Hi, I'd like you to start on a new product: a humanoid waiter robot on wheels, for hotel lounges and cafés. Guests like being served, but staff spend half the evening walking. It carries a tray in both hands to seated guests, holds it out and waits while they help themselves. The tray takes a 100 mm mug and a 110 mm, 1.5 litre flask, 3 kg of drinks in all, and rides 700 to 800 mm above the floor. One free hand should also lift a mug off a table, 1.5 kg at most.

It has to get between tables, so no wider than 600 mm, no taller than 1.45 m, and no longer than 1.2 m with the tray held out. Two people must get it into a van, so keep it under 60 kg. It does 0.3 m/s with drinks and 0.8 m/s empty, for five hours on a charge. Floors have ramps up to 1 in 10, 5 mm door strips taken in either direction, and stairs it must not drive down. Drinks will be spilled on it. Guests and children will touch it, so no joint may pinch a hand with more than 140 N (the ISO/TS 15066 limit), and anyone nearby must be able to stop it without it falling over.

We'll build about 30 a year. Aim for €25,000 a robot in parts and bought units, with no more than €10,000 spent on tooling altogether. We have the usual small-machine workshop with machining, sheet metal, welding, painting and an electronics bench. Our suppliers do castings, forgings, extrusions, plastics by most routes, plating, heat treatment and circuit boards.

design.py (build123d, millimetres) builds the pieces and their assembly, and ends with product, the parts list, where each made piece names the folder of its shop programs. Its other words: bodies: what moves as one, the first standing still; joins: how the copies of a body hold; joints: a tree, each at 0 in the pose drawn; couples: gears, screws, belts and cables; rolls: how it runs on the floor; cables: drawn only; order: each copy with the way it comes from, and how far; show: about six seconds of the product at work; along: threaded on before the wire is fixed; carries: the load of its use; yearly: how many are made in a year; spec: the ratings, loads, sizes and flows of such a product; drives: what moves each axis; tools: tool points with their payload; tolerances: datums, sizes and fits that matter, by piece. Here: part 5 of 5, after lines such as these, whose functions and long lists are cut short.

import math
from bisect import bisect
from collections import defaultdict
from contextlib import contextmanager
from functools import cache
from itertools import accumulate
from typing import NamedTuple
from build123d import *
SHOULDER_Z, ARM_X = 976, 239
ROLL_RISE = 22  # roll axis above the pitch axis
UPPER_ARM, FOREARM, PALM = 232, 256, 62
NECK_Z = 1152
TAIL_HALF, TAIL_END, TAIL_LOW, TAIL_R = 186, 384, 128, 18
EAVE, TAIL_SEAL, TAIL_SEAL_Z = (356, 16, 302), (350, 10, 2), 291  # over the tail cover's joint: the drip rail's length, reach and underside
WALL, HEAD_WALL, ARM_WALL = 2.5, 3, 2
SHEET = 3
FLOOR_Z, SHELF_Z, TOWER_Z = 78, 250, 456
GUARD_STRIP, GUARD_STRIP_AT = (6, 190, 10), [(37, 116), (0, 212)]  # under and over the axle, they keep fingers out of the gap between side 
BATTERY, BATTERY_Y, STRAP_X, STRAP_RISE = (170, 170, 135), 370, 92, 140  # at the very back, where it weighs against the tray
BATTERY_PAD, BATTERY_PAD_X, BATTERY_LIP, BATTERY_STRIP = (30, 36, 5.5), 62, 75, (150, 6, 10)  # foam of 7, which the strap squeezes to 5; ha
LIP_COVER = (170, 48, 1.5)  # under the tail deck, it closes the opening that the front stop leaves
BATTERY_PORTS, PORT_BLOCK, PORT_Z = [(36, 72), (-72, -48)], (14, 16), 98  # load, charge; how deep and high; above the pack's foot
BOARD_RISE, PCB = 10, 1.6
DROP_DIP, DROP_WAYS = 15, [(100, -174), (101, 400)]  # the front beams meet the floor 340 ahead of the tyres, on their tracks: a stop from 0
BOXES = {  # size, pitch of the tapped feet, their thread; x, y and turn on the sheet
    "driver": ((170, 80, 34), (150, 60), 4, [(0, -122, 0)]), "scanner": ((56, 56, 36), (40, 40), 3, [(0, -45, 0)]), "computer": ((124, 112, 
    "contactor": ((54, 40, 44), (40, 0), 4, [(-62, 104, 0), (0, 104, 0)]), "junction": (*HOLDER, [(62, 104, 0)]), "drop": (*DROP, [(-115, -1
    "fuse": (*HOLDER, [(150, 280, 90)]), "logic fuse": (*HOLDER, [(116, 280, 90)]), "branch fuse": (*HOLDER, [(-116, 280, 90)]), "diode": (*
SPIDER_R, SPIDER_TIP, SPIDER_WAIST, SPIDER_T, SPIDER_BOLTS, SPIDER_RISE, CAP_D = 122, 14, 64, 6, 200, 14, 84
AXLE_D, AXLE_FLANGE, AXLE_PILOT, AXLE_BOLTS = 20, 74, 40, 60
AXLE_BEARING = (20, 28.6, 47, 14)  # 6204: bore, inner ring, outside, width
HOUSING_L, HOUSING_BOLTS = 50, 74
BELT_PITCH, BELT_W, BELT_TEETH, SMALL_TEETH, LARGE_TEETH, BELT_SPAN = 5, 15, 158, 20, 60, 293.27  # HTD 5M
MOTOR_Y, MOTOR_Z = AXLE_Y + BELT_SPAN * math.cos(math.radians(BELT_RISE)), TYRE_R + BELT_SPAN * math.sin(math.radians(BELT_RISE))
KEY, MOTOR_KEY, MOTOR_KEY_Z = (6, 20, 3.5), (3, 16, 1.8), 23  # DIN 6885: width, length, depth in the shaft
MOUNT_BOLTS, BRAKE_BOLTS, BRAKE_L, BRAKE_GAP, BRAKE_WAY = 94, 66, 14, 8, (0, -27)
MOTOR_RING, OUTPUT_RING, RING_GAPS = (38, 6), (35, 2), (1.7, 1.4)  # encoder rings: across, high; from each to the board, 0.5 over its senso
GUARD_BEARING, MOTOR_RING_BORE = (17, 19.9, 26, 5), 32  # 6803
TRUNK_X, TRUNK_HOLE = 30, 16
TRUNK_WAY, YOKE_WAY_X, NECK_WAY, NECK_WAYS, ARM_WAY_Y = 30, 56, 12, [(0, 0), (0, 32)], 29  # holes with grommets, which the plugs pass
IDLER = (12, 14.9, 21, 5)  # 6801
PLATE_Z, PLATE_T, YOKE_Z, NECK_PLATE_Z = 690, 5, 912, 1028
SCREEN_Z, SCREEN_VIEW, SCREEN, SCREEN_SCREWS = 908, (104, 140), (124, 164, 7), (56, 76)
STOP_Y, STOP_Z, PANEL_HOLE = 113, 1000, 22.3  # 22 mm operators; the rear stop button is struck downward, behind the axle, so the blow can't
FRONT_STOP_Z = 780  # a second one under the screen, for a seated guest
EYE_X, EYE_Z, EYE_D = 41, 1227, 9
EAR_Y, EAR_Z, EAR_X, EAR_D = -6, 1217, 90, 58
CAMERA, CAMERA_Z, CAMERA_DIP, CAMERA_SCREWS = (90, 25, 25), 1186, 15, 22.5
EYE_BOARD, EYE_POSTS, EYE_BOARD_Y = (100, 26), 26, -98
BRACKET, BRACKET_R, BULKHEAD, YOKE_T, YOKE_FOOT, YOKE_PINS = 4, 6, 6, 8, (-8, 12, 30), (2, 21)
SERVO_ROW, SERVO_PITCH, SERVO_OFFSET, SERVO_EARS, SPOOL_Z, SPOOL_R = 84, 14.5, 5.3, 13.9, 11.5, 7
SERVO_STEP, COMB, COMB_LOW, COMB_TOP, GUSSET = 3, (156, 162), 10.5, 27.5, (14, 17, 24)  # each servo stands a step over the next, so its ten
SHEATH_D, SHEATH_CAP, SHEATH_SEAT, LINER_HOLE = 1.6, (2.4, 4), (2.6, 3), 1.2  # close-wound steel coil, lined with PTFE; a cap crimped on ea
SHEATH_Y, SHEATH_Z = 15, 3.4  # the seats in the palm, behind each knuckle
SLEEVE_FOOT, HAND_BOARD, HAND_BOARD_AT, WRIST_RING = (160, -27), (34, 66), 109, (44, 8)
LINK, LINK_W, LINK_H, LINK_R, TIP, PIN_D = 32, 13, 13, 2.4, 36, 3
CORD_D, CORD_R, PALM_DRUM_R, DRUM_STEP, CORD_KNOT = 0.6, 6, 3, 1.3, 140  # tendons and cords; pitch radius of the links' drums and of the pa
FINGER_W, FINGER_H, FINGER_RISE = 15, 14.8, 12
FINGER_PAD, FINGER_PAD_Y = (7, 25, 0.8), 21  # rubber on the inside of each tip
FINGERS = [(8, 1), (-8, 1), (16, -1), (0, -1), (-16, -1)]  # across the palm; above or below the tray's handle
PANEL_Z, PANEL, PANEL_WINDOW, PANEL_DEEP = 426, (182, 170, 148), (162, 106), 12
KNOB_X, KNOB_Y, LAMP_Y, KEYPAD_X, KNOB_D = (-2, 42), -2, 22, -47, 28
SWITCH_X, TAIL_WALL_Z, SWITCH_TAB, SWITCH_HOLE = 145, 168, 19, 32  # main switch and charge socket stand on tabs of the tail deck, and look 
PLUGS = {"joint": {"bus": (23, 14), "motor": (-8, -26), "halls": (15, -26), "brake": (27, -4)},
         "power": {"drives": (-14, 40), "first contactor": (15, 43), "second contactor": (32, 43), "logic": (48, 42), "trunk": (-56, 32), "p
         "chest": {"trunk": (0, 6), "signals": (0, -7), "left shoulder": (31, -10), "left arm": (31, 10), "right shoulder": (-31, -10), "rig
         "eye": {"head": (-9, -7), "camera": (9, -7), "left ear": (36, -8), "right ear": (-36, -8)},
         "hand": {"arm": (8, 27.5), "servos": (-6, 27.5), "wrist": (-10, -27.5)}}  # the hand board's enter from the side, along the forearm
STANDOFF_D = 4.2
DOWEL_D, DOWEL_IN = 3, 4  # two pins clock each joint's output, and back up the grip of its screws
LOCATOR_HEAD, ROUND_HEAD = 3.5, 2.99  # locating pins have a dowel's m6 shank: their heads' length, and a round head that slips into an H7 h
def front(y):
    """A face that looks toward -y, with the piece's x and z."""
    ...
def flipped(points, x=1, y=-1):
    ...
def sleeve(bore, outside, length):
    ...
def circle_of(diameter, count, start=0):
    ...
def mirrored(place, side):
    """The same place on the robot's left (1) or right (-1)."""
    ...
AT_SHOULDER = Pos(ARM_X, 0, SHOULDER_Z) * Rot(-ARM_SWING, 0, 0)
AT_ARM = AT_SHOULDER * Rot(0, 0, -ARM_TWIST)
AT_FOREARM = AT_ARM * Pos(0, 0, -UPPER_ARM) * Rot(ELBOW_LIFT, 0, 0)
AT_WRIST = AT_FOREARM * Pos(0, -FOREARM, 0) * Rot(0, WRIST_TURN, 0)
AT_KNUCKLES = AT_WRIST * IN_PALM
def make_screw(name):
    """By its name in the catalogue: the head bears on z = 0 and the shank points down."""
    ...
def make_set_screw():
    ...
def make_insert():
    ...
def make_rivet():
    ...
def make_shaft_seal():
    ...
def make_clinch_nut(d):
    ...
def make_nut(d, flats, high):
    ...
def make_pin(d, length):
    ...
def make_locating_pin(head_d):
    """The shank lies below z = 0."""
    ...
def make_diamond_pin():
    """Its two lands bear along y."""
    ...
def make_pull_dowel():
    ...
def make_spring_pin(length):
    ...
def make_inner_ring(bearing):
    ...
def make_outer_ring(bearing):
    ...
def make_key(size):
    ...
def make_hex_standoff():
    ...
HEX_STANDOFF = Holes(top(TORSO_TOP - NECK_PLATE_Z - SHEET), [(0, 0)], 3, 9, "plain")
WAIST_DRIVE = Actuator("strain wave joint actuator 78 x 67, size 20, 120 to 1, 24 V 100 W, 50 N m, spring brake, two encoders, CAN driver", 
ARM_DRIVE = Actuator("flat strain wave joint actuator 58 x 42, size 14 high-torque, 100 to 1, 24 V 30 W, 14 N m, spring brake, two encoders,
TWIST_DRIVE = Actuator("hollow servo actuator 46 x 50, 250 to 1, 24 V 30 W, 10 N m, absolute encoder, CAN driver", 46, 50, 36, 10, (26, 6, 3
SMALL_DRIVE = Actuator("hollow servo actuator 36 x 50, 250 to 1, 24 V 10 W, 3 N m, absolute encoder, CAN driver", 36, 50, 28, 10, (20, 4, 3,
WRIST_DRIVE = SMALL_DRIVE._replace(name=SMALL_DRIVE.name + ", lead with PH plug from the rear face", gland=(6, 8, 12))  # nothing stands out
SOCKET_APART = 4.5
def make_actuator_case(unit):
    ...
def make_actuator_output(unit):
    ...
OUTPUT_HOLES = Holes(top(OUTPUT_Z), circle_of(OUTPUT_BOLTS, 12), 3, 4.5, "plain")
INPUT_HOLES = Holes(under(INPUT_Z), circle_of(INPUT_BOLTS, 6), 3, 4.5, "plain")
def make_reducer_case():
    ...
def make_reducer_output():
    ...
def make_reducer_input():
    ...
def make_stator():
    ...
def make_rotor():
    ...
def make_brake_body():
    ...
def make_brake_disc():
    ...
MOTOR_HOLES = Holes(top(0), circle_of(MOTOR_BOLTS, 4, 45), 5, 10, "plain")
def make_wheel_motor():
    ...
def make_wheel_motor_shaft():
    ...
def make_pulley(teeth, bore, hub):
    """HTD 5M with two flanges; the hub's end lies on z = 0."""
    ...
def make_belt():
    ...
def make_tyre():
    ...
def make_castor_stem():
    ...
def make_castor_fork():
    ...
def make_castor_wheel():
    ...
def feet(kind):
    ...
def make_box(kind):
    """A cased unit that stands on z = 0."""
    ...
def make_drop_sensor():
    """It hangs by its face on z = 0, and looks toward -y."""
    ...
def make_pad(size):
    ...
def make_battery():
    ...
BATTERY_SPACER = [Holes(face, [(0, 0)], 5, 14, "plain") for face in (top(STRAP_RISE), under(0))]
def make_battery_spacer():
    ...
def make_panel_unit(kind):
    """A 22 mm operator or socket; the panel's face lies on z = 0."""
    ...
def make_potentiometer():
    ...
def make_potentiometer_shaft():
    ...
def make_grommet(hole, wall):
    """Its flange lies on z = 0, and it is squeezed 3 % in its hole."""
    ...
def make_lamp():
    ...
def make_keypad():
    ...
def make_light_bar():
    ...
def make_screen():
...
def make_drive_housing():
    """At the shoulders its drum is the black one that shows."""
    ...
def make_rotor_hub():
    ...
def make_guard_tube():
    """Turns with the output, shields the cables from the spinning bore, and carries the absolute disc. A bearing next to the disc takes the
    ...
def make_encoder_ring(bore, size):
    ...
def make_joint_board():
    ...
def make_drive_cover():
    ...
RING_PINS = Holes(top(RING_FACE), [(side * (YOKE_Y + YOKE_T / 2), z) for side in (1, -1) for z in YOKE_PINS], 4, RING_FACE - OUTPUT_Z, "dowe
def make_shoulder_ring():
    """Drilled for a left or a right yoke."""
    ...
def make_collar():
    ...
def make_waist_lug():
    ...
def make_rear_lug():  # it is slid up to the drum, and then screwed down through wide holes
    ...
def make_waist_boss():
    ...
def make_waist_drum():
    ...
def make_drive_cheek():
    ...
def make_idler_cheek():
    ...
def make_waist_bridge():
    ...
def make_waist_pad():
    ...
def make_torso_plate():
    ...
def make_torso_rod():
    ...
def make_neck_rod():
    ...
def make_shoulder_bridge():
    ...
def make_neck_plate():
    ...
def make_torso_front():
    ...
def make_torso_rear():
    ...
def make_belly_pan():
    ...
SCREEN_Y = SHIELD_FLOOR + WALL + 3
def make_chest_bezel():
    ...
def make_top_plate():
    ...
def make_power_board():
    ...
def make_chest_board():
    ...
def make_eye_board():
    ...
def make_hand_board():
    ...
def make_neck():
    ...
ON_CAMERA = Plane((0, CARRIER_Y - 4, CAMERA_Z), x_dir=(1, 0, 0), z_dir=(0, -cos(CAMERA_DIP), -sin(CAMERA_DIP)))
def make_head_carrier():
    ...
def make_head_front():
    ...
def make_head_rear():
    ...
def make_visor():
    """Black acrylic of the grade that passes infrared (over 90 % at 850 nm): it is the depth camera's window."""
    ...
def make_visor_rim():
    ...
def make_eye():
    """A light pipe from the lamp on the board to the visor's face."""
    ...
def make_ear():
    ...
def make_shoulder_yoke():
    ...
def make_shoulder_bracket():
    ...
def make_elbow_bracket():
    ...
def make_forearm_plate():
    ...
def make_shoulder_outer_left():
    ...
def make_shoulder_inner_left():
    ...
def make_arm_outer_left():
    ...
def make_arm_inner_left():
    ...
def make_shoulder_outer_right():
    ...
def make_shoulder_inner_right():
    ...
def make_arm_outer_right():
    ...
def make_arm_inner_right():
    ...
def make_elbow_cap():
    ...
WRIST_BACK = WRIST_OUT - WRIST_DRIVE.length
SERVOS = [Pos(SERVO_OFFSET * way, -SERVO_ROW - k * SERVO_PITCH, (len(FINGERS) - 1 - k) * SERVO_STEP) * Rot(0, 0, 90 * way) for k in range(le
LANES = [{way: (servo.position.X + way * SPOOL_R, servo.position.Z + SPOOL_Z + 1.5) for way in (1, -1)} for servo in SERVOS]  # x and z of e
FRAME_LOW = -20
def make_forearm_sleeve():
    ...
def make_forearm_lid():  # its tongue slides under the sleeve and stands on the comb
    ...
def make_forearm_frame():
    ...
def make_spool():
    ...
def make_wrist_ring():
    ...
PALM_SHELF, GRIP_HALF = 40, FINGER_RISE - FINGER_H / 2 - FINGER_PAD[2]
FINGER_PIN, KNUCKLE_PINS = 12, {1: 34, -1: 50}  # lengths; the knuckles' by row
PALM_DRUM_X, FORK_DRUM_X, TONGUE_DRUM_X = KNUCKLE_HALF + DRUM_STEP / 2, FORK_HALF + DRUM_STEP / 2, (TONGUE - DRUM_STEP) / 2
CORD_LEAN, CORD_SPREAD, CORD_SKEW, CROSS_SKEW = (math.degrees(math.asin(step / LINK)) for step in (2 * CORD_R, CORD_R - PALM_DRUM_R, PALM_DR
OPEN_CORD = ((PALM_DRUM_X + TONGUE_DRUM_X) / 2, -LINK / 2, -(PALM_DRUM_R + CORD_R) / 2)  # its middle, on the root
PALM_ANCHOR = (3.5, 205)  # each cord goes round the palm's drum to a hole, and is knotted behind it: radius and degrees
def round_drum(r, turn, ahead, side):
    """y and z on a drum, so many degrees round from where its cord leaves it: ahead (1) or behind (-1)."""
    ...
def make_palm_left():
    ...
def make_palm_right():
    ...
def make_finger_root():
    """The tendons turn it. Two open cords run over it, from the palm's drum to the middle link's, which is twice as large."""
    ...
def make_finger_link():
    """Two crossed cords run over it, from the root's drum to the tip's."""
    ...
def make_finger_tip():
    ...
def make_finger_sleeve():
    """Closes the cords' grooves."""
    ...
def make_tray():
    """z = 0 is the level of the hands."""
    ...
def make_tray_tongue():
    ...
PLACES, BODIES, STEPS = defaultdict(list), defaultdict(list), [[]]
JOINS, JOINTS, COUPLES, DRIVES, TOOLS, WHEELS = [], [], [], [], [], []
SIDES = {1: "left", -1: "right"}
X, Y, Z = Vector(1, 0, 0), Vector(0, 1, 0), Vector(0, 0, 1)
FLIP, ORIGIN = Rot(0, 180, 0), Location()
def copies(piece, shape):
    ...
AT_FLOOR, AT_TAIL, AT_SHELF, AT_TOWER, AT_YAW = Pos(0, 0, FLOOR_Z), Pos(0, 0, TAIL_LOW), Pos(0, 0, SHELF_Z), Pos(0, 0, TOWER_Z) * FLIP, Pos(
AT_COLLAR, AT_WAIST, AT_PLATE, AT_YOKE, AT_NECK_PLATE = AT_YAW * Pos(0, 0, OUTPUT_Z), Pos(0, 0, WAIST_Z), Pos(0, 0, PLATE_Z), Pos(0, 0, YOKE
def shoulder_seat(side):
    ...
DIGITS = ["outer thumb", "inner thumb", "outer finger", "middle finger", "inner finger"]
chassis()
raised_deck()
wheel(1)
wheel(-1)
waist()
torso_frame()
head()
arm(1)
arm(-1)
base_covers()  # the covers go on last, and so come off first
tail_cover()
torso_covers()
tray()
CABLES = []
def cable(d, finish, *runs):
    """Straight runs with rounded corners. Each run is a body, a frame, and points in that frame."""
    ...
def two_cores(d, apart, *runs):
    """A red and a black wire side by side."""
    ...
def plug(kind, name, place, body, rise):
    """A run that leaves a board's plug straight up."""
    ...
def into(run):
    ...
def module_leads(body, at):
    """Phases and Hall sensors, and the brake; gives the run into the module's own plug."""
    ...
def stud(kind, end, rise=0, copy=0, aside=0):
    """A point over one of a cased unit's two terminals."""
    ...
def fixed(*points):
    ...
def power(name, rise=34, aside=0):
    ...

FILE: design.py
def supply_cables():
    switch = lambda x, z, side=1: (side * (SWITCH_X + x), SWITCH_Y - 38, TAIL_WALL_Z + z)
    leave = lambda kind, end, rise, copy=0, aside=0: (stud(kind, end, 0, copy, aside), stud(kind, end, rise, copy, aside))
    pack, port, y = BATTERY_Y - BATTERY[1] / 2 - PORT_BLOCK[0], TAIL_LOW + SHEET + PORT_Z, BOXES["contactor"][3][0][1]
    cable(6, "red", fixed((65, pack, port), (65, pack - 22, port), (150, pack - 22, port), *leave("fuse", -1, 26)[::-1]))  # battery to main fuse
    cable(6, "red", fixed(*leave("fuse", 1, 24), switch(5, 2)))  # and on to the main switch
    cable(6, "red", fixed(switch(-4, -4), (133, 318, 170), (125, 250, 215), (125, 165, 215), (125, 120, 204), (13.5, 120, 204), *leave("contactor", 1, 30, 1)[::-1]))  # main switch to the first contactor
    cable(5, "red", fixed(*leave("contactor", -1, 25, 1), *leave("contactor", 1, 25)[::-1]))  # from contactor to contactor
    cable(6, "red", fixed(*leave("contactor", -1, 87, 0, -3), (-70, -50, 212), (-70, -50, 92), (-70, -82, 92)))  # drive rail to the wheel driver
    cable(6, "red", fixed(*leave("contactor", -1, 103, 0, 3), (77.4, 62, 228), (77.4, 62, 300)), into(power("drives", 38, -3.6)))  # and to the power board
    cable(6, "black", fixed((46, pack, port), (46, 170, port), *leave("junction", -1, 70, 0, 3)[::-1]))  # battery's minus to the junction block
    cable(6, "black", fixed(*leave("junction", -1, 103, 0, -3), (64, -50, 212), (64, -50, 92), (64, -82, 92)))  # return from the wheel driver
    cable(6, "black", fixed(*leave("junction", 1, 80), (84.6, 62, 225), (84.6, 62, 300)), into(power("drives", 38, 3.6)))  # return from the power board
    cable(3, "green", fixed((78.5, y, 104), (100, y, 104), (100, y, FLOOR_Z + SHEET)))  # ties the chassis to the minus
    cable(4, "red", fixed(switch(-3, 6), *leave("logic fuse", 1, 30)[::-1]))  # main switch to the logic fuse
    cable(3, "orange", fixed(*leave("logic fuse", -1, 20), (112, 245, 214), (112, 150, 216), (132, 62, 225), (132, 62, 296)), into(power("logic")))
    for (x, *_), name, lane, rise in zip(BOXES["contactor"][3], ("second contactor", "first contactor"), (41, 48), (127, 110)):  # coil and mirror contact
        cable(4, "orange", fixed((x, y - 14, 107.4), (x, y - 14, 220), (x + 30, lane, 220), (rise, lane, 220), (rise, lane, 296)), into(power(name)))
    cable(4, "red", fixed(switch(4, 4, -1), *leave("diode", 1, 15)[::-1]))  # charging: socket, diode, fuse, battery
    cable(4, "red", fixed(*leave("diode", -1, 16), *leave("branch fuse", -1, 16)[::-1]))
    cable(4, "red", fixed(*leave("branch fuse", 1, 40), (-116, pack - 16, port), (-66, pack - 16, port), (-66, pack, port)))
    cable(4, "black", fixed(switch(-5, -2, -1), (-133, 320, 170), (-128, pack - 28, port - 8), (-54, pack - 28, port), (-54, pack, port)))
    cable(2.5, "blue", fixed(switch(-4, 5, -1), (-133, 318, 182), (-122, 280, 215), (-122, 165, 215), (-122, 120, 204), (-79, -50, 190), (-79, -50, 92), (-79, -82, 92)))  # the socket's third pole to the wheel driver's inhibit input


def base_cables():
    computer = lambda x, y, z: ((x, 16, 266), (x, y, 266), (x, y, z))
    for side in SIDES:
        cable(7, "black", fixed((47 * side, -82, 92), (47 * side, -40, 92), (31 * side, -40, 189), (31 * side, 130, 189), (47 * side, 170, MOTOR_Z + 29), (47 * side, MOTOR_Y - 12, MOTOR_Z + 29)))  # phases, brake and encoder
        (x, ahead), (lane, behind) = flipped(DROP_WAYS, side, 1)
        cable(2.5, "grey", fixed(*computer(-120 + 4 * side, 60, 222), (x, ahead, 205), (x, ahead, 72), (110.5 * side, -184, 72)))  # drop sensors
        cable(2.5, "grey", fixed(*computer(-106 + 3 * side, 76, 238), (98 * side, 98, 238), (98 * side, 270, 238), (lane, 330, 150), (lane, behind, 150), (lane, behind, 122), (lane, 419, 122)))
    cable(5, "black", power("computer", 30), fixed((15, -72, 292), (-5, -72, 268), (-26, -72, 268)))
    cable(4, "grey", fixed(*computer(-50, 60, 222), (-20, -30, 205), (-20, -30, 92), (-20, -82, 92)))  # CAN to the wheel driver
    cable(4, "grey", fixed(*computer(-92, 60, 224), (0, -1, 222), (0, -1, 66), (0, -17, 66)))  # scanner
    panel = lambda x, along_, deep: (power("panel", 70), ("base", Location(ON_PANEL) * Pos(x, along_, -PANEL_DEEP - WALL), (0, 0, -deep - 16), (0, 0, -deep)))
    cable(2, "grey", *panel(KEYPAD_X, KNOB_Y, -WALL))
    for x in KNOB_X:
        cable(2, "grey", *panel(x, KNOB_Y - 5, 9))
        two_cores(1.8, X, *panel(x, LAMP_Y, 5))
    two_cores(1.8, X, power("light"), fixed((0, -TOWER_BACK - 12, 400), (0, -TOWER_BACK - 12, 470), (0, -60, 490), (0, -60, 521)), ("base", Location(ON_LIGHT), (0, 0, -14), (0, 0, -6)))
    cable(5, "black", power("yaw", 70), module_leads("base", AT_YAW))
    cable(5, "black", power("pitch", 45), fixed((-4.4, 0, 345), (-4.4, 0, 400)), ("waist", ORIGIN, (-4.4, 0, 525), (4, SOCKET_APART, 548), (4, SOCKET_APART, 560)))  # waist pitch drive
    for name, d, y, finish in (("trunk", 6.5, 2.6, "black"), ("signals", 5, -3.3, "grey")):  # the plugs of both, 10 and 13 across corners, pass every bore on the way
        cable(d, finish, power(name, 50), fixed((2.2, y, 360), (2.2, y, 400)), ("waist", ORIGIN, (2.2, y, 528), (TRUNK_X, y, 544), (TRUNK_X, y, 625)),
              ("torso", ORIGIN, (TRUNK_X, y, 725), (-10, 25 + y, 780), (YOKE_WAY_X, y, 860), (YOKE_WAY_X, y, 958)), into(chest(name, 34.4)))


def chest(name, rise):
    return plug("chest", name, AT_YOKE * Pos(0, 0, BOARD_RISE), "torso", rise)


def head_cables():
    trunk = lambda *points: ("torso", ORIGIN, *points)
    eyes = lambda name, rise: ("head", Location(front(EYE_BOARD_Y)) * Pos(0, EYE_Z), (*PLUGS["eye"][name], 0), (*PLUGS["eye"][name], -rise))
    cable(5, "grey", chest("screen", 36), trunk((0, SCREEN_Y + SCREEN[2], 960)))
    cable(4, "yellow", chest("stop", 24.4), trunk((0, STOP_Y, STOP_Z - 52), (0, STOP_Y, STOP_Z - 38)))  # two cores for each of its contacts
    cable(4, "yellow", chest("front stop", 40), trunk((14, -75, 963.6), (0, -70, FRONT_STOP_Z + 32), (0, -70, FRONT_STOP_Z + 10)))  # over the bridge's front flange and down behind the screen
    cable(3, "black", chest("neck", 66), trunk((0, 32, 1015), (0, 32, 1047), (0, 16, 1047)))
    cable(3, "black", chest("neck", 50), trunk((-3, 0, 1005), (-3, 0, 1031)), ("neck", ORIGIN, (-3, 0, 1117), (-9, 33, 1120), (-9, 33, NECK_Z), (-9, 16, NECK_Z)))
    cable(5, "black", chest("head", 50), trunk((1.8, 0, 1005), (1.8, 0, 1031)), ("neck", ORIGIN, (1.8, 0, 1120), (2, 42, 1124)), ("head", ORIGIN, (0, 42, 1200), (-9, -30, 1206.5), (-9, -74, 1206.5), (-9, -88, 1217), (-9, EYE_BOARD_Y, 1220)))
    cable(3, "grey", eyes("camera", 16), ("head", Location(ON_CAMERA), (9, CAMERA[1] / 2, 8)))
    for side, hand in SIDES.items():
        two_cores(1.6, X + Z, eyes(f"{hand} ear", 16), ("head", ORIGIN, (62 * side, -76, 1200), (66 * side, -45, 1200), (70 * side, EAR_Y, EAR_Z), ((EAR_X - 5) * side, EAR_Y, EAR_Z)))


def arm_cables(side):
    hand = SIDES[side]
    on = lambda link, frame, *points: (f"{hand} {link}", mirrored(frame, side), *((x * side, y, z) for x, y, z in points))
    pads = lambda name, *more: (f"{hand} forearm", mirrored(AT_FOREARM, side) * Pos(0, -HAND_BOARD_AT, FRAME_LOW - 3) * FLIP, *((PLUGS["hand"][name][0] + x, PLUGS["hand"][name][1] + y, PCB + z) for x, y, z in more))
    socket = ROLL_RISE - ARM_DRIVE.d / 2 - 2
    cable(4, "black", chest(f"{hand} shoulder", 20 + 20 * side + 12), module_leads("torso", shoulder_seat(side)))
    cable(4.5, "black", chest(f"{hand} arm", 75), ("torso", ORIGIN, (55 * side, 4, 998), (70 * side, 0, SHOULDER_Z), (90 * side, 0, SHOULDER_Z)), on("shoulder", AT_SHOULDER, (-34, 0, 0)), on("arm top", AT_SHOULDER, (-16, -4, socket - 0.5), (-3, -5, socket + 1)))
    cable(4, "black", on("arm top", AT_SHOULDER, (0, -2, socket), (0, ARM_WAY_Y, socket - 6), (0, ARM_WAY_Y, -40), (0, 23, -52)))
    cable(4, "black", on("arm top", AT_SHOULDER, (0, -5, socket + 5), (0, 0, -24), (0, 0, -40)), on("upper arm", AT_ARM, (0, 0, -100), (10, 8, -140), (5, 0, -180), (5, 0, 27 - UPPER_ARM)))
    fore = lambda *points: (f"{hand} forearm", mirrored(AT_FOREARM, side), *points)
    cable(4, "white", on("upper arm", AT_ARM, (1, -3, 29 - UPPER_ARM), (-4, 2, -150), (-4, -26, -150), (-3, -26, -195), (-2, -38, -213)), fore((0, -42, 8), (0, -57, 2), (-4, -58, -27.2)), pads("arm", (0, 8, 2.6), (0, 0, 2.6)))
    gland = -WRIST_DRIVE.gland[2]
    cable(3, "black", pads("wrist", (0, 0, 2.6), (0, -13, 2.6)), fore((8.6, -164, -14), (0, -181, gland), (0, WRIST_DRIVE.gland[1] - WRIST_BACK, gland)))
    for k, (x, finish) in enumerate(((5.4, "red"), (3.8, "black"), (2.2, "grey"))):  # supply, return and the CAN pair go on from servo to servo
        cable(1.4, finish, pads("servos", (2 * k - 2, 0, 2.6), (2 * k - 2, 9, 2.6)), fore((x, -67.5, -27.2), (x, -67.5, 2), (x, 6 - SERVO_ROW, 2)))
        for _, y, z in (servo.position for servo in SERVOS[:-1]):
            cable(1.4, finish, fore((x, y - 6, z - 10), (x, y + 6 - SERVO_PITCH, z - 10)))
    bores = iter(circle_of(6.4, 2 * len(FINGERS)))
    comb_step, palm_step = SHEATH_SEAT[1] - COMB[1], SHEATH_Y - SHEATH_SEAT[1]
    for name, servo, lanes, (x, row) in zip(DIGITS, SERVOS, LANES, FINGERS):
        root, middle, tip = (f"{name} {part}" for part in ("root", "middle", "tip"))
        joints = [AT_KNUCKLES * Pos(x, -LINK * n, row * FINGER_RISE) for n in range(3)]
        wound = lambda link, n, across, r, turns, ahead, way: on(link, joints[n], *((side * across, *round_drum(1.05 * r, turn, ahead, way)) for turn in turns))
        for way, (at, lane) in lanes.items():  # an aramid tendon above the knuckle's pin and one below, each in a sheath from its seat in the comb to its seat in the palm
            u, v = next(bores)
            seat = lambda *ys: on("hand", joints[0], *((0, y, way * SHEATH_Z) for y in ys))
            sheath = [fore((at, -COMB[1] - 4, lane), (u, BULKHEAD + 3 - WRIST_BACK, v)), (f"{hand} hand", mirrored(AT_WRIST, side), (u, -9, v)), on("hand", joints[0], (-0.4 * x, PALM_SHELF + 4, 1.2 * way - 1.5 * row)), seat(SHEATH_Y + 4)]
            cable(SHEATH_D, "white", fore((at, comb_step, lane)), *sheath, seat(palm_step))
            cable(SHEATH_CAP[0], "grey", fore((at, comb_step, lane), (at, comb_step - SHEATH_CAP[1], lane)))
            cable(SHEATH_CAP[0], "grey", seat(palm_step, palm_step + SHEATH_CAP[1]))
            cable(CORD_D, "yellow", (f"{hand} {name} spool", mirrored(AT_FOREARM, side), (at, servo.position.Y, lane)), *sheath, seat(9), wound(root, 0, 0, CORD_R, range(90, 181, 30), -1, -way))
        for way in (1, -1):  # two open cords from the palm to the middle link, and two crossed ones from the root to the tip
            cable(CORD_D, "black", wound("hand", 0, way * PALM_DRUM_X, PALM_DRUM_R, (PALM_ANCHOR[1], 168, 131, 90 + CORD_SPREAD), 1, -way), on(root, joints[0], (side * way * OPEN_CORD[0], OPEN_CORD[1], way * OPEN_CORD[2])),
                  wound(middle, 1, way * TONGUE_DRUM_X, CORD_R, (90, 115, CORD_KNOT), -1, way))
            wrap = (CORD_KNOT, 105, 90 - CORD_LEAN)
            cable(CORD_D, "black", wound(root, 1, way * FORK_DRUM_X, CORD_R, wrap, 1, way), wound(tip, 2, way * TONGUE_DRUM_X, CORD_R, wrap[::-1], -1, way))


supply_cables()
base_cables()
head_cables()
arm_cables(1)
arm_cables(-1)


if __name__ == "__main__":
    assembly = Compound(children=[
        *copies("Floor pan", make_floor_pan()),  # Floor pan
        *copies("Clinch nut M5", make_clinch_nut(5)),  # Clinch nut M5
        *copies("Wheel driver", make_box("driver")),  # Wheel driver
        *copies("Contactor", make_box("contactor")),  # Contactor
        *copies("Junction block", make_box("junction")),  # Junction block
        *copies("Fuse holder", make_box("fuse")),  # Fuse holder
        *copies("Logic fuse holder", make_box("logic fuse")),  # Logic fuse holder
        *copies("Branch fuse holder", make_box("branch fuse")),  # Branch fuse holder
        *copies("Charge diode", make_box("diode")),  # Charge diode
        *copies("Laser scanner", make_box("scanner")),  # Laser scanner
        *copies("Drop sensor", make_drop_sensor()),  # Drop sensor
        *copies("Side plate", make_side_plate()),  # Side plate
        *copies("Guard strip", make_pad(GUARD_STRIP)),  # Guard strip
        *copies("Rivet", make_rivet()),  # Rivet
        *copies("Tail deck", make_tail_deck()),  # Tail deck
        *copies("Bearing housing", make_bearing_housing()),  # Bearing housing
        *copies("Axle bearing outer ring", make_outer_ring(AXLE_BEARING)),  # Axle bearing outer ring
        *copies("Axle bearing inner ring", make_inner_ring(AXLE_BEARING)),  # Axle bearing inner ring
        *copies("Axle", make_axle()),  # Axle
        *copies("Bearing spacer", sleeve(20.2, 26, HOUSING_L - AXLE_BEARING[3] - 12)),  # Bearing spacer
        *copies("Pulley spacer", sleeve(20.2, 26, 5)),  # Pulley spacer
        *copies("Key", make_key(KEY)),  # Key
        *copies("Wheel pulley", make_pulley(LARGE_TEETH, AXLE_D, 50)),  # Wheel pulley
        *copies("Axle washer", sleeve(6.4, 28, 3)),  # Axle washer
        *copies("Motor bracket", make_motor_bracket()),  # Motor bracket
        *copies("Wheel motor", make_wheel_motor()),  # Wheel motor
        *copies("Wheel motor shaft", make_wheel_motor_shaft()),  # Wheel motor shaft
        *copies("Motor key", make_key(MOTOR_KEY)),  # Motor key
        *copies("Motor pulley", make_pulley(SMALL_TEETH, 10, 24)),  # Motor pulley
        *copies("Set screw", make_set_screw()),  # Set screw
        *copies("Belt", make_belt()),  # Belt
        *copies("Shelf", make_shelf()),  # Shelf
        *copies("Standoff", sleeve(3, STANDOFF_D, BOARD_RISE)),  # Standoff
        *copies("Power board", make_power_board()),  # Power board
        *copies("Computer", make_box("computer")),  # Computer
        *copies("Tower bridge", make_tower_bridge()),  # Tower bridge
        *copies("Clinch nut M4", make_clinch_nut(4)),  # Clinch nut M4
        *copies("Drive housing", make_drive_housing()),  # Drive housing
        *copies("Stator", make_stator()),  # Stator
        *copies("Reducer case", make_reducer_case()),  # Reducer case
        *copies("Reducer output", make_reducer_output()),  # Reducer output
        *copies("Reducer input", make_reducer_input()),  # Reducer input
        *copies("Rotor hub", make_rotor_hub()),  # Rotor hub
        *copies("Rotor", make_rotor()),  # Rotor
        *copies("Brake body", make_brake_body()),  # Brake body
        *copies("Brake disc", make_brake_disc()),  # Brake disc
        *copies("Motor encoder ring", make_encoder_ring(MOTOR_RING_BORE, MOTOR_RING)),  # Motor encoder ring
        *copies("Guard tube", make_guard_tube()),  # Guard tube
        *copies("Board spacer", sleeve(3.2, 6, BRAKE_GAP)),  # Board spacer
        *copies("Joint board", make_joint_board()),  # Joint board
        *copies("Output encoder ring", make_encoder_ring(GUARD_BEARING[0] + 0.02, OUTPUT_RING)),  # Output encoder ring
        *copies("Drive cover", make_drive_cover()),  # Drive cover
        *copies("Guard bearing outer ring", make_outer_ring(GUARD_BEARING)),  # Guard bearing outer ring
        *copies("Guard bearing inner ring", make_inner_ring(GUARD_BEARING)),  # Guard bearing inner ring
        *copies("Dowel", make_pin(DOWEL_D, 2 * DOWEL_IN)),  # Dowel
        *copies("Locating pin", make_locating_pin(ROUND_HEAD)),  # Locating pin
        *copies("Diamond pin", make_diamond_pin()),  # Diamond pin
        *copies("Battery", make_battery()),  # Battery
        *copies("Battery spacer", make_battery_spacer()),  # Battery spacer
        *copies("Battery strip", make_pad(BATTERY_STRIP)),  # Battery strip
        *copies("Lip cover", make_pad(LIP_COVER)),  # Lip cover
        *copies("Battery strap", make_battery_strap()),  # Battery strap
        *copies("Battery pad", make_pad(BATTERY_PAD)),  # Battery pad
        *copies("Deck", make_deck()),  # Deck
        *copies("Shaft seal", make_shaft_seal()),  # Shaft seal
        *copies("Light bar", make_light_bar()),  # Light bar
        *copies("Light trim", make_light_trim()),  # Light trim
        *copies("Rim", make_rim()),  # Rim
        *copies("Tyre", make_tyre()),  # Tyre
        *copies("Spider spacer", sleeve(5.3, 12, SPIDER_RISE)),  # Spider spacer
        *copies("Spider", make_spider()),  # Spider
        *copies("Hub cap", make_hub_cap()),  # Hub cap
        *copies("Collar", make_collar()),  # Collar
        *copies("Waist lug", make_waist_lug()),  # Waist lug
        *copies("Waist drum", make_waist_drum()),  # Waist drum
        *copies("Waist drive case", make_actuator_case(WAIST_DRIVE)),  # Waist drive case
        *copies("Waist drive output", make_actuator_output(WAIST_DRIVE)),  # Waist drive output
        *copies("Drive cheek", make_drive_cheek()),  # Drive cheek
        *copies("Idler bearing outer ring", make_outer_ring(IDLER)),  # Idler bearing outer ring
        *copies("Idler bearing inner ring", make_inner_ring(IDLER)),  # Idler bearing inner ring
        *copies("Idler cheek", make_idler_cheek()),  # Idler cheek
        *copies("Idler pin", make_pin(IDLER[0], 16)),  # Idler pin
        *copies("Waist boss", make_waist_boss()),  # Waist boss
        *copies("Rear lug", make_rear_lug()),  # Rear lug
        *copies("Waist bridge", make_waist_bridge()),  # Waist bridge
        *copies("Waist pad", make_waist_pad()),  # Waist pad
        *copies("Torso plate", make_torso_plate()),  # Torso plate
        *copies("Large grommet", make_grommet(TRUNK_WAY, PLATE_T)),  # Large grommet
        *copies("Torso rod", make_torso_rod()),  # Torso rod
        *copies("Belly pan", make_belly_pan()),  # Belly pan
        *copies("Shoulder bridge", make_shoulder_bridge()),  # Shoulder bridge
        *copies("Chest board", make_chest_board()),  # Chest board
        *copies("Neck rod", make_neck_rod()),  # Neck rod
        *copies("Neck plate", make_neck_plate()),  # Neck plate
        *copies("Middle grommet", make_grommet(NECK_WAY, SHEET)),  # Middle grommet
        *copies("Small drive case", make_actuator_case(SMALL_DRIVE)),  # Small drive case
        *copies("Small drive output", make_actuator_output(SMALL_DRIVE)),  # Small drive output
        *copies("Hexagon standoff", make_hex_standoff()),  # Hexagon standoff
        *copies("Top plate", make_top_plate()),  # Top plate
        *copies("Neck", make_neck()),  # Neck
        *copies("Head carrier", make_head_carrier()),  # Head carrier
        *copies("Depth camera", make_camera()),  # Depth camera
        *copies("Eye board", make_eye_board()),  # Eye board
        *copies("Head front", make_head_front()),  # Head front
        *copies("Visor", make_visor()),  # Visor
        *copies("Visor rim", make_visor_rim()),  # Visor rim
        *copies("Eye", make_eye()),  # Eye
        *copies("Speaker", make_speaker()),  # Speaker
        *copies("Ear", make_ear()),  # Ear
        *copies("Head rear", make_head_rear()),  # Head rear
        *copies("Shoulder ring", make_shoulder_ring()),  # Shoulder ring
        *copies("Yoke dowel", make_pin(RING_PINS.d, 12)),  # Yoke dowel
        *copies("Shoulder yoke", make_shoulder_yoke()),  # Shoulder yoke
        *copies("Pull dowel", make_pull_dowel()),  # Pull dowel
        *copies("Shoulder bracket", make_shoulder_bracket()),  # Shoulder bracket
        *copies("Twist grommet", make_grommet(NECK_WAY, BRACKET)),  # Twist grommet
        *copies("Twist drive case", make_actuator_case(TWIST_DRIVE)),  # Twist drive case
        *copies("Twist drive output", make_actuator_output(TWIST_DRIVE)),  # Twist drive output
        *copies("Arm drive case", make_actuator_case(ARM_DRIVE)),  # Arm drive case
        *copies("Arm drive output", make_actuator_output(ARM_DRIVE)),  # Arm drive output
        *copies("Shoulder inner left", make_shoulder_inner_left()),  # Shoulder inner left
        *copies("Shoulder outer left", make_shoulder_outer_left()),  # Shoulder outer left
        *copies("Elbow bracket", make_elbow_bracket()),  # Elbow bracket
        *copies("Arm inner left", make_arm_inner_left()),  # Arm inner left
        *copies("Arm outer left", make_arm_outer_left()),  # Arm outer left
        *copies("Forearm frame", make_forearm_frame()),  # Forearm frame
        *copies("Insert", make_insert()),  # Insert
        *copies("Wrist drive case", make_actuator_case(WRIST_DRIVE)),  # Wrist drive case
        *copies("Wrist drive output", make_actuator_output(WRIST_DRIVE)),  # Wrist drive output
        *copies("Finger servo", make_finger_servo()),  # Finger servo
        *copies("Finger servo output", make_finger_servo_output()),  # Finger servo output
        *copies("Spool", make_spool()),  # Spool
        *copies("Hand board", make_hand_board()),  # Hand board
        *copies("Forearm plate", make_forearm_plate()),  # Forearm plate
        *copies("Elbow cap", make_elbow_cap()),  # Elbow cap
        *copies("Forearm sleeve", make_forearm_sleeve()),  # Forearm sleeve
        *copies("Forearm lid", make_forearm_lid()),  # Forearm lid
        *copies("Wrist ring", make_wrist_ring()),  # Wrist ring
        *copies("Palm left", make_palm_left()),  # Palm left
        *copies("Finger root", make_finger_root()),  # Finger root
        *copies("Finger link", make_finger_link()),  # Finger link
        *copies("Finger sleeve", make_finger_sleeve()),  # Finger sleeve
        *copies("Finger pin", make_spring_pin(FINGER_PIN)),  # Finger pin
        *copies("Finger tip", make_finger_tip()),  # Finger tip
        *copies("Finger pad", make_pad(FINGER_PAD)),  # Finger pad
        *copies("Thumb pin", make_pin(PIN_D, KNUCKLE_PINS[1])),  # Thumb pin
        *copies("Knuckle pin", make_pin(PIN_D, KNUCKLE_PINS[-1])),  # Knuckle pin
        *copies("Shoulder inner right", make_shoulder_inner_right()),  # Shoulder inner right
        *copies("Shoulder outer right", make_shoulder_outer_right()),  # Shoulder outer right
        *copies("Arm inner right", make_arm_inner_right()),  # Arm inner right
        *copies("Arm outer right", make_arm_outer_right()),  # Arm outer right
        *copies("Palm right", make_palm_right()),  # Palm right
        *copies("Base front", make_base_front()),  # Base front
        *copies("Shell block", make_shell_block()),  # Shell block
        *copies("Control panel", make_control_panel()),  # Control panel
        *copies("Potentiometer", make_potentiometer()),  # Potentiometer
        *copies("Potentiometer shaft", make_potentiometer_shaft()),  # Potentiometer shaft
        *copies("Potentiometer nut", make_nut(7, 10, 2)),  # Potentiometer nut
        *copies("Knob", make_knob()),  # Knob
        *copies("Red lamp", make_lamp()),  # Red lamp
        *copies("Green lamp", make_lamp()),  # Green lamp
        *copies("Key pad", make_keypad()),  # Key pad
        *copies("Name plate", make_name_plate()),  # Name plate
        *copies("Base rear", make_base_rear()),  # Base rear
        *copies("Shell pad", make_shell_pad()),  # Shell pad
        *copies("Shell post", make_shell_post()),  # Shell post
        *copies("Seam strip", make_seam_strip()),  # Seam strip
        *copies("Grip cup left", make_grip_cup_left()),  # Grip cup left
        *copies("Grip cup right", make_grip_cup_right()),  # Grip cup right
        *copies("Castor stem", make_castor_stem()),  # Castor stem
        *copies("Castor fork", make_castor_fork()),  # Castor fork
        *copies("Castor wheel", make_castor_wheel()),  # Castor wheel
        *copies("Castor nut", make_nut(10, 16, 11.4)),  # Castor nut

        *copies("Tail cover", make_tail_cover()),  # Tail cover
        *copies("Drip rail", make_drip_rail()),  # Drip rail
        *copies("Tail seal", make_pad(TAIL_SEAL)),  # Tail seal
        *copies("Main switch", make_panel_unit("switch")),  # Main switch
        *copies("Ring nut", sleeve(22, 28, 6)),  # Ring nut
        *copies("Charge socket", make_panel_unit("socket")),  # Charge socket
        *copies("Torso front", make_torso_front()),  # Torso front
        *copies("Chest bezel", make_chest_bezel()),  # Chest bezel
        *copies("Screen", make_screen()),  # Screen
        *copies("Torso rear", make_torso_rear()),  # Torso rear
        *copies("Stop button", make_panel_unit("stop")),  # Stop button
        *copies("Tray", make_tray()),  # Tray
        *copies("Tray tongue", make_tray_tongue()),  # Tray tongue
        *copies("Mug", make_mug()),  # Mug
        *copies("Flask", make_flask()),  # Flask
        *copies("Flask lid", make_flask_lid()),  # Flask lid
        *copies("ISO4762 M2x6", make_screw("ISO4762 M2x6")),  # ISO4762 M2x6
        *copies("ISO4762 M3x8", make_screw("ISO4762 M3x8")),  # ISO4762 M3x8
        *copies("ISO4762 M3x10", make_screw("ISO4762 M3x10")),  # ISO4762 M3x10
        *copies("ISO4762 M3x12", make_screw("ISO4762 M3x12")),  # ISO4762 M3x12
        *copies("ISO4762 M3x14", make_screw("ISO4762 M3x14")),  # ISO4762 M3x14
        *copies("ISO4762 M3x20", make_screw("ISO4762 M3x20")),  # ISO4762 M3x20
        *copies("ISO4762 M3x30", make_screw("ISO4762 M3x30")),  # ISO4762 M3x30
        *copies("ISO4762 M3x40", make_screw("ISO4762 M3x40")),  # ISO4762 M3x40
        *copies("ISO4762 M3x45", make_screw("ISO4762 M3x45")),  # ISO4762 M3x45
        *copies("ISO4762 M4x10", make_screw("ISO4762 M4x10")),  # ISO4762 M4x10
        *copies("ISO4762 M4x12", make_screw("ISO4762 M4x12")),  # ISO4762 M4x12
        *copies("ISO4762 M4x16", make_screw("ISO4762 M4x16")),  # ISO4762 M4x16
        *copies("ISO4762 M4x20", make_screw("ISO4762 M4x20")),  # ISO4762 M4x20
        *copies("ISO4762 M4x25", make_screw("ISO4762 M4x25")),  # ISO4762 M4x25
        *copies("ISO4762 M5x16", make_screw("ISO4762 M5x16")),  # ISO4762 M5x16
        *copies("ISO4762 M6x16", make_screw("ISO4762 M6x16")),  # ISO4762 M6x16
        *copies("ISO4762 M6x30", make_screw("ISO4762 M6x30")),  # ISO4762 M6x30
        *copies("ISO7380 M3x6", make_screw("ISO7380 M3x6")),  # ISO7380 M3x6
        *copies("ISO7380 M3x8", make_screw("ISO7380 M3x8")),  # ISO7380 M3x8
        *copies("ISO7380 M3x10", make_screw("ISO7380 M3x10")),  # ISO7380 M3x10
        *copies("ISO7380 M4x8", make_screw("ISO7380 M4x8")),  # ISO7380 M4x8
        *copies("ISO7380 M4x10", make_screw("ISO7380 M4x10")),  # ISO7380 M4x10
        *copies("ISO7380 M4x12", make_screw("ISO7380 M4x12")),  # ISO7380 M4x12
        *copies("ISO7380 M5x10", make_screw("ISO7380 M5x10")),  # ISO7380 M5x10
        *copies("ISO7380 M5x12", make_screw("ISO7380 M5x12")),  # ISO7380 M5x12
        *copies("ISO7380 M5x25", make_screw("ISO7380 M5x25")),  # ISO7380 M5x25
        *copies("ISO7380 M6x10", make_screw("ISO7380 M6x10")),  # ISO7380 M6x10
        *copies("ISO7380 M6x12", make_screw("ISO7380 M6x12")),  # ISO7380 M6x12
        *copies("ISO7380 M6x16", make_screw("ISO7380 M6x16")),  # ISO7380 M6x16
        *copies("ISO10642 M3x6", make_screw("ISO10642 M3x6")),  # ISO10642 M3x6
        *copies("ISO10642 M3x10", make_screw("ISO10642 M3x10")),  # ISO10642 M3x10
        *copies("ISO10642 M5x16", make_screw("ISO10642 M5x16")),  # ISO10642 M5x16
        *copies("ISO7089 M2", sleeve(2.2, 5, 0.3)),  # ISO7089 M2
        *copies("TAPPING 2.2x6.5", make_screw("TAPPING 2.2x6.5")),  # TAPPING 2.2x6.5
        *copies("TAPPING 2.9x9.5", make_screw("TAPPING 2.9x9.5")),  # TAPPING 2.9x9.5
        *copies("TAPPING 2.9x13", make_screw("TAPPING 2.9x13")),  # TAPPING 2.9x13
        *copies("TAPPING 4.2x13", make_screw("TAPPING 4.2x13")),  # TAPPING 4.2x13
        *copies("TAPPING 4.2x16", make_screw("TAPPING 4.2x16")),  # TAPPING 4.2x16
    ])

WHITE, BLACK, SILVER = "#f3f2f5 paint", "#16171a paint", "#b4b7bc paint"
MADE = {
    ("aluminium 5052-H32", "aluminium"): ["Floor pan", "Side plate", "Tail deck", "Shelf", "Tower bridge", "Battery strap", "Torso plate", "Shoulder bridge", "Neck plate"],
    ("mild steel S235", "zinc steel"): ["Motor bracket"],
    ("aluminium 5052-H32", BLACK): ["Tray tongue"],
    ("aluminium 5052-H32", "chrome"): ["Spider"],
    ("aluminium 6061-T6", "aluminium"): ["Bearing housing", "Rotor hub", "Shoulder ring", "Shoulder yoke", "Torso rod", "Neck rod", "Guard tube", "Spool"],
    ("aluminium 6061-T6", BLACK): ["Drive housing", "Collar", "Waist lug", "Rear lug", "Waist boss", "Waist drum", "Drive cheek", "Idler cheek", "Waist bridge", "Wrist ring"],
    ("aluminium A356", WHITE): ["Rim"],
    ("steel C45", "blackened steel"): ["Axle", "Shoulder bracket", "Elbow bracket", "Forearm plate"],
    ("ABS", "#f3f2f5 plastic"): ["Base front", "Base rear"],
    ("PA12", WHITE): ["Tail cover", "Drip rail", "Deck", "Grip cup left", "Grip cup right", "Torso front", "Torso rear", "Belly pan", "Head front", "Head rear", "Forearm sleeve", "Forearm lid", "Elbow cap", "Palm left", "Palm right", "Finger sleeve",
                      *(f"{link} {half_} {hand}" for link in ("Shoulder", "Arm") for half_ in ("inner", "outer") for hand in SIDES.values())],
    ("PA12", BLACK): ["Control panel", "Name plate", "Neck", "Visor rim", "Finger root", "Finger link", "Finger tip", "Tray"],
    ("PA12", SILVER): ["Chest bezel", "Top plate", "Hub cap", "Knob", "Light trim", "Ear"],
    ("PA12", "grey plastic"): ["Shell block", "Shell pad", "Shell post", "Drive cover", "Head carrier", "Forearm frame"],
    ("acrylic", "#08090b plastic"): ["Visor"],
    ("foam", "black rubber"): ["Waist pad"],
    ("resin", "#9fe6ff plastic"): ["Eye"],
    ("FR4", "green plastic"): ["Joint board", "Power board", "Chest board", "Eye board", "Hand board"],
}
STANDARD = {"Rivet": "RIVET 5x6", "Clinch nut M4": "CLINCH M4", "Clinch nut M5": "CLINCH M5", "Standoff": "STANDOFF M3x10", "Insert": "INSERT M4x6", "Set screw": "ISO4026 M4x6", "Castor nut": "ISO7040 M10", "Idler pin": "ISO2338 12x16",
            "Dowel": "ISO2338 3x8", "Yoke dowel": "ISO2338 4x12", "Axle bearing outer ring": "BEARING 6204", "Axle bearing inner ring": "BEARING 6204",
            "Idler bearing outer ring": "BEARING 6801", "Idler bearing inner ring": "BEARING 6801", "Guard bearing outer ring": "BEARING 6803", "Guard bearing inner ring": "BEARING 6803",
            **{name: name for name in PLACES if name.startswith(("ISO", "TAPPING"))}}


def unit(name, material, finish, *parts, **more):
    """A bought unit: each part is its name, grams and threads."""
    return {piece: {"bought": name, "material": material, "finish": finish, "grams": grams, **({"threads": threads[0]} if threads else {}), **more} for piece, grams, *threads in parts}


def thread(d, pitch, start, end, male=True):
    return [{"male": male, "d": d, "pitch": pitch, "from": start, "to": end}]


ALUMINIUM, STEEL, DARK = "aluminium 6061-T6", "steel C45", "black plastic"
OPERATOR = thread(22, 1, (0, 0, 0), (0, 0, -18))
BOUGHT = [
    *(unit(u.name, ALUMINIUM, BLACK, (f"{kind} drive case", u.grams[0], u.rear_holes().threads()), (f"{kind} drive output", u.grams[1], u.out_holes().threads()))
      for kind, u in (("Waist", WAIST_DRIVE), ("Arm", ARM_DRIVE), ("Twist", TWIST_DRIVE), ("Small", SMALL_DRIVE), ("Wrist", WRIST_DRIVE))),
    unit("hollow strain wave reducer with crossed roller output, size 17, ratio 100, 24 N m", STEEL, "steel", ("Reducer case", 680), ("Reducer output", 200, OUTPUT_HOLES.threads()), ("Reducer input", 74, INPUT_HOLES.threads())),
    unit("frameless torque motor 60 x 10, bore 33, 24 V, 0.17 N m/A, Hall sensors", STEEL, "copper", ("Stator", 140), ("Rotor", 54)),
    unit("hollow spring brake 78 x 14, 24 V 6 W, 0.6 N m", STEEL, "blackened steel", ("Brake body", 210), ("Brake disc", 25)),
    unit("axial encoder magnet ring 38 x 32 x 6, 112 poles of 1 mm", "magnet", DARK, ("Motor encoder ring", 6)),
    unit("axial nonius encoder magnet disc 35 x 17 x 2, 32 and 31 pole pairs of 1.5 mm poles", "magnet", DARK, ("Output encoder ring", 6)),
    unit("brushless planetary gear motor 60, 20 to 1, 24 V 100 W, 4 N m, spring brake of 0.14 N m on the rotor, encoder", STEEL, BLACK, ("Wheel motor", 1350, MOTOR_HOLES.threads()), ("Wheel motor shaft", 30)),
    unit("timing pulley HTD 5M, 60 teeth, 15 wide, bore 20 with keyway", ALUMINIUM, "aluminium", ("Wheel pulley", 390)),
    unit("timing pulley HTD 5M, 20 teeth, 15 wide, bore 10 with keyway", ALUMINIUM, "aluminium", ("Motor pulley", 42, thread(4, 0.7, (12, 0, 4), (5, 0, 4), False))),
    unit("timing belt HTD 790-5M-15", "rubber", "black rubber", ("Belt", 46)),
    unit("parallel key DIN 6885 A 6 x 6 x 20", STEEL, "steel", ("Key", 5)),
    unit("parallel key DIN 6885 A 3 x 3 x 16", STEEL, "steel", ("Motor key", 1)),
    unit("spacer tube 20 x 26 x 24", STEEL, "steel", ("Bearing spacer", 40)),
    unit("spacer ring 20 x 26 x 5", STEEL, "steel", ("Pulley spacer", 8)),
    unit("shaft end washer 6.4 x 28 x 3", STEEL, "zinc steel", ("Axle washer", 14)),
    unit("spacer 5.3 x 12 x 14", ALUMINIUM, "aluminium", ("Spider spacer", 3)),
    unit("threaded spacer 10 x 140, M5 female at both ends", ALUMINIUM, "aluminium", ("Battery spacer", 28, [tap for end in BATTERY_SPACER for tap in end.threads()])),
    unit("self-adhesive rubber strip 6 x 10 x 150", "rubber", "black rubber", ("Battery strip", 10)),
    unit("self-adhesive rubber sheet 1.5, cut to 170 x 48", "rubber", "black rubber", ("Lip cover", 15)),
    unit("self-adhesive sealing strip 10 x 350 of closed-cell EPDM foam, 3 thick when free", "foam", "black rubber", ("Tail seal", 2)),
    unit("self-adhesive pad 30 x 36 of firm EPDM foam, 7 thick when free", "foam", "black rubber", ("Battery pad", 2)),
    unit("self-adhesive rubber strip 16 x 2, cut to length", "rubber", "black rubber", ("Seam strip", 6)),
    unit("rotary shaft seal 80 x 100 x 10, type A, nbr", "rubber NBR", "black rubber", ("Shaft seal", 62)),
    unit("round locating pin, hardened and ground, dowel shank 3 m6 x 4, head 2.99 x 3.5", STEEL, "steel", ("Locating pin", 0.4)),
    unit("diamond locating pin, hardened and ground, dowel shank 3 m6 x 4, head 2.94 x 3.5, lands 0.8", STEEL, "steel", ("Diamond pin", 0.3)),
    unit("pull-out dowel pin 3 m6 x 12, tapped M2", STEEL, "steel", ("Pull dowel", 0.6)),
    unit("slotted spring pin 3 x 12, ISO 8752", "stainless steel 304", "stainless steel", ("Finger pin", 0.4)),
    unit("self-adhesive grip tape 7 x 25 of nitrile rubber, 0.8 thick", "rubber", "black rubber", ("Finger pad", 0.2)),
    *(unit(f"pin 3 x {length} with knurled ends", "stainless steel 304", "stainless steel", (piece, round(length / 18, 1))) for piece, length in zip(("Thumb pin", "Knuckle pin"), KNUCKLE_PINS.values())),
    *(unit(f"rubber grommet {hole} x {wall}", "rubber", "black rubber", (f"{kind} grommet", grams))
      for kind, hole, wall, grams in (("Large", TRUNK_WAY, PLATE_T, 1.2), ("Middle", NECK_WAY, SHEET, 0.3), ("Twist", NECK_WAY, BRACKET, 0.3))),
    unit("self-adhesive rubber strip 6 x 10 x 190", "rubber", "black rubber", ("Guard strip", 13)),
    unit("spacer 3.2 x 6 x 8", ALUMINIUM, "aluminium", ("Board spacer", 0.4)),
    unit("hexagon standoff M3 x 50, male and female", "brass C360", "nickel", ("Hexagon standoff", 11, HEX_STANDOFF.threads() + thread(3, 0.5, (0, 0, 0), (0, 0, -6)))),
    unit("solid rubber tyre 320 x 58, press-on, block tread", "rubber", "#2b2a2a rubber", ("Tyre", 1090)),
    unit("swivel stem castor 100, M10, 70 kg", STEEL, "#2b2a2a plastic", ("Castor stem", 110, thread(10, 1.5, (0, 0, 0), (0, 0, 18))), ("Castor fork", 190), ("Castor wheel", 160)),
    unit("lithium iron phosphate battery 25.6 V 30 Ah with protection board and thermistor", "ABS", "blue plastic", ("Battery", 7000)),
    unit("dual brushless motor driver 24 V 2 x 15 A, CAN, a current limit for each direction, brake outputs, inhibit input", ALUMINIUM, BLACK, ("Wheel driver", 420, feet("driver").threads())),
    unit("DC contactor 24 V 50 A with mirror contact and 1 s release delay", "PA6", DARK, ("Contactor", 130, feet("contactor").threads())),
    unit("fuse holder with 40 A fuse", "PA6", DARK, ("Fuse holder", 40, feet("fuse").threads())),
    unit("fuse holder with 4 A fuse", "PA6", DARK, ("Logic fuse holder", 40, feet("logic fuse").threads())),
    unit("fuse holder with 10 A fuse", "PA6", DARK, ("Branch fuse holder", 40, feet("branch fuse").threads())),
    unit("ideal diode module 40 V 15 A", "PA6", DARK, ("Charge diode", 40, feet("diode").threads())),
    unit("junction block with two joined studs, 80 A", "PA6", DARK, ("Junction block", 45, feet("junction").threads())),
    unit("laser scanner 12 m, 5 V 2 W", "ABS", DARK, ("Laser scanner", 110, feet("scanner").threads())),
    unit("time-of-flight drop sensor 1.3 m, 100 Hz, 5 V", "ABS", DARK, ("Drop sensor", 8, feet("drop").threads())),
    unit("fanless computer 12 V 25 W with inertial sensor, CAN and Wi-Fi", ALUMINIUM, BLACK, ("Computer", 650, feet("computer").threads())),
    unit("rotary main switch 22 mm, 32 V 40 A, sealed IP65", "PA6", DARK, ("Main switch", 50, OPERATOR)),
    unit("charging socket 22 mm, 3 poles, 32 V 10 A, with sealing cap", "PA6", DARK, ("Charge socket", 30, OPERATOR)),
    unit("emergency stop button 22 mm, latching, two break contacts 24 V 3 A", "PA6", "red plastic", ("Stop button", 55, OPERATOR)),
    unit("ring nut M22 x 1", "PA6", DARK, ("Ring nut", 2, thread(22, 1, (0, 0, 0), (0, 0, 6), False))),
    unit("potentiometer 16 mm, 10k, 6 mm shaft with flat", STEEL, "zinc steel", ("Potentiometer", 7, thread(7, 0.75, (0, 0, 0), (0, 0, 6.5))), ("Potentiometer shaft", 2)),
    unit("thin nut M7 x 0.75", STEEL, "zinc steel", ("Potentiometer nut", 1, thread(7, 0.75, (0, 0, 0), (0, 0, 2), False))),
    unit("LED 5", "PC", "red plastic", ("Red lamp", 0.3)),
    unit("LED 5", "PC", "green plastic", ("Green lamp", 0.3)),
    unit("membrane key pad, 4 keys, self-adhesive", "PC", "#c8cad2 plastic", ("Key pad", 2)),
    unit("LED light bar 86 x 7, 5 V 1 W", "PC", "#3fe0ee plastic", ("Light bar", 6)),
    unit("USB touch screen 7 inch, 12 V 4 W, with hub, sound card and microphone", "glass", "#dcf1f7 plastic", ("Screen", 230)),
    unit("depth camera 90 x 25 x 25, USB 5 V 2 W", ALUMINIUM, "aluminium", ("Depth camera", 72, CAMERA_HOLES.threads())),
    unit("speaker 28 mm, 8 ohm 2 W", "ABS", DARK, ("Speaker", 6)),
    unit("micro CAN servo 23 x 12, 6 V, endless, metal gears, 0.44 N m, encoder", "PA6", DARK, ("Finger servo", 17), ("Finger servo output", 1, SERVO_HORN.threads())),
    unit("mug 100 x 122", "porcelain", "#f3f2f5 paint", ("Mug", 480), prop=True),
    unit("vacuum flask 1.5 l", "stainless steel 304", "stainless steel", ("Flask", 520), prop=True),
    unit("flask lid with spout and bail", "PP", DARK, ("Flask lid", 120), prop=True),
]

product = {
    "name": "Wheeled humanoid waiter with tray",
    "yearly": 30,
    "pieces": {**{name: {"folder": name.lower().replace(" ", "_"), "material": material, "finish": finish} for (material, finish), names in MADE.items() for name in names},
               **{piece: {"bought": name} for piece, name in STANDARD.items()}, **{piece: entry for parts in BOUGHT for piece, entry in parts.items()}},
    "bodies": dict(BODIES),
    "joins": JOINS,
    "joints": JOINTS,
    "couples": COUPLES,
    "drives": DRIVES,
    "tools": TOOLS,
    "tolerances": {"together": [["Shoulder ring", "Shoulder yoke"]]},
    "carries": [{"on": ["Tray-1"], "newtons": 30}],
    "rolls": {"along": (0, -1, 0), "wheels": WHEELS},
    # Rails
    #   battery  25.6 V, 30 Ah, 40 A: 40 A fuse and main switch, 6 mm2; every return ends on the junction block, which is tied to the chassis
    #   charge   29.2 V, 8 A: socket, ideal diode (the socket's pins are dead), 10 A fuse, the pack's charge port
    #            the charger's plug ties the socket's third pole to the minus: this inhibits the wheel driver, and the wheels' brakes stay shut
    #   drives   25.6 V, 40 A peak, behind two contactors in series: wheel driver (2 x 15 A, its own limit), and the power board's XT60, 6 mm2 with a return of its own
    #            blade fuses on the power board: trunk 20 A (XT30, 2.5 mm2), waist pitch 10 A, waist yaw 5 A; on the chest board: each arm 7 A, each shoulder 5 A, neck 2 A; on each hand board 2 A
    #   logic    25.6 V, 4 A fuse on the tail deck, ahead of the contactors: converters, contactors' coils and stop loops
    #   12 V     power board, 3 A: computer and screen.  5 V: power board, 3 A, light bar; chest board, 3 A, eyes, speakers and camera; computer's USB, scanner and drop sensors
    #   6 V      each hand board, 3 A on two pairs of pins: five finger servos, which hold their current under 0.55 A each
    # Drivers and inputs
    #   wheel motors, their brakes and encoders: wheel driver (15 A forward, 4.2 A rearward, 4.8 A when creeping backward), a cable of 7 each; CAN from the computer
    #   waist yaw and shoulder pitch: phases (3.3 A at most), Hall sensors, brake, rotor ring and the output's absolute disc at the module's joint board; supply and CAN from the power or chest board
    #   waist pitch: its own driver, brake and encoders; a cable of 5 from the power board through the yaw module
    #   trunk: a power lead of 6.5 and a signal lead of 5 (12 V, logic, CAN, USB, both stop loops) through the yaw module to the chest board
    #   shoulder roll, arm twist, elbow, wrist: their own drivers and absolute encoders, in a chain of 4.5, 4 and 3 from the chest board
    #   neck yaw and pitch: their own drivers and absolute encoders, a cable of 3 each from the chest board
    #   screen, camera and speakers: USB from the computer through power board, trunk and chest board to the screen, and from its hub and sound card to the eye board
    #   finger servos: hand board, supply, return and CAN pair in a chain of 1.4.  Knobs and keys: power board, a cable of 2 each.  Lamps, light bar and speakers: two wires each
    #   scanner and four drop sensors: the computer's USB, cables of 4 and 2.5
    #   stop buttons: two break contacts each, four cores to the chest board, which puts the two buttons in series, and on through the trunk; one contact lies in the first contactor's plus, the other in the second's minus.
    #     The power board senses both and has the wheels slow down; after 1 s the contactors cut the drive rail by themselves, and the spring brakes close. Their mirror contacts are checked at each start
    "cables": CABLES,
    "order": STEPS[0],
    # With a full tray it travels leaning back 8 degrees, the tray level, at 0.3 m/s. It offers the tray at rest, leaning 6 degrees: 52 N m are left, so a pull draws the tray (45 N) before it lifts the castors (70 N).
    "show": [{"move": {"roll": 500, "waist pitch": -8, "left shoulder pitch": -8, "right shoulder pitch": -8}, "seconds": 1.8}, {"move": {"waist yaw": 45, "neck yaw": 25}, "seconds": 1},
             {"move": {"waist pitch": 6, "left shoulder pitch": 6, "right shoulder pitch": 6, "neck pitch": 12}, "seconds": 0.8},
             {"move": {f"{hand} {name}": -25 for hand in SIDES.values() for name in DIGITS[:2]}, "seconds": 0.4}, {"move": {"tray": 200}, "seconds": 0.8},
             {"move": {"right shoulder pitch": 50, "right shoulder roll": 35, "right arm twist": -30, "right elbow": 20, "right wrist": -70, "neck yaw": -10, "neck pitch": -12, **{f"right {name}": -70 for name in DIGITS}}, "seconds": 1.5}],
    "spec": {"grams": 45500, "size": (None, None, 1300), "volts": 25.6, "run_hours": 5},
}
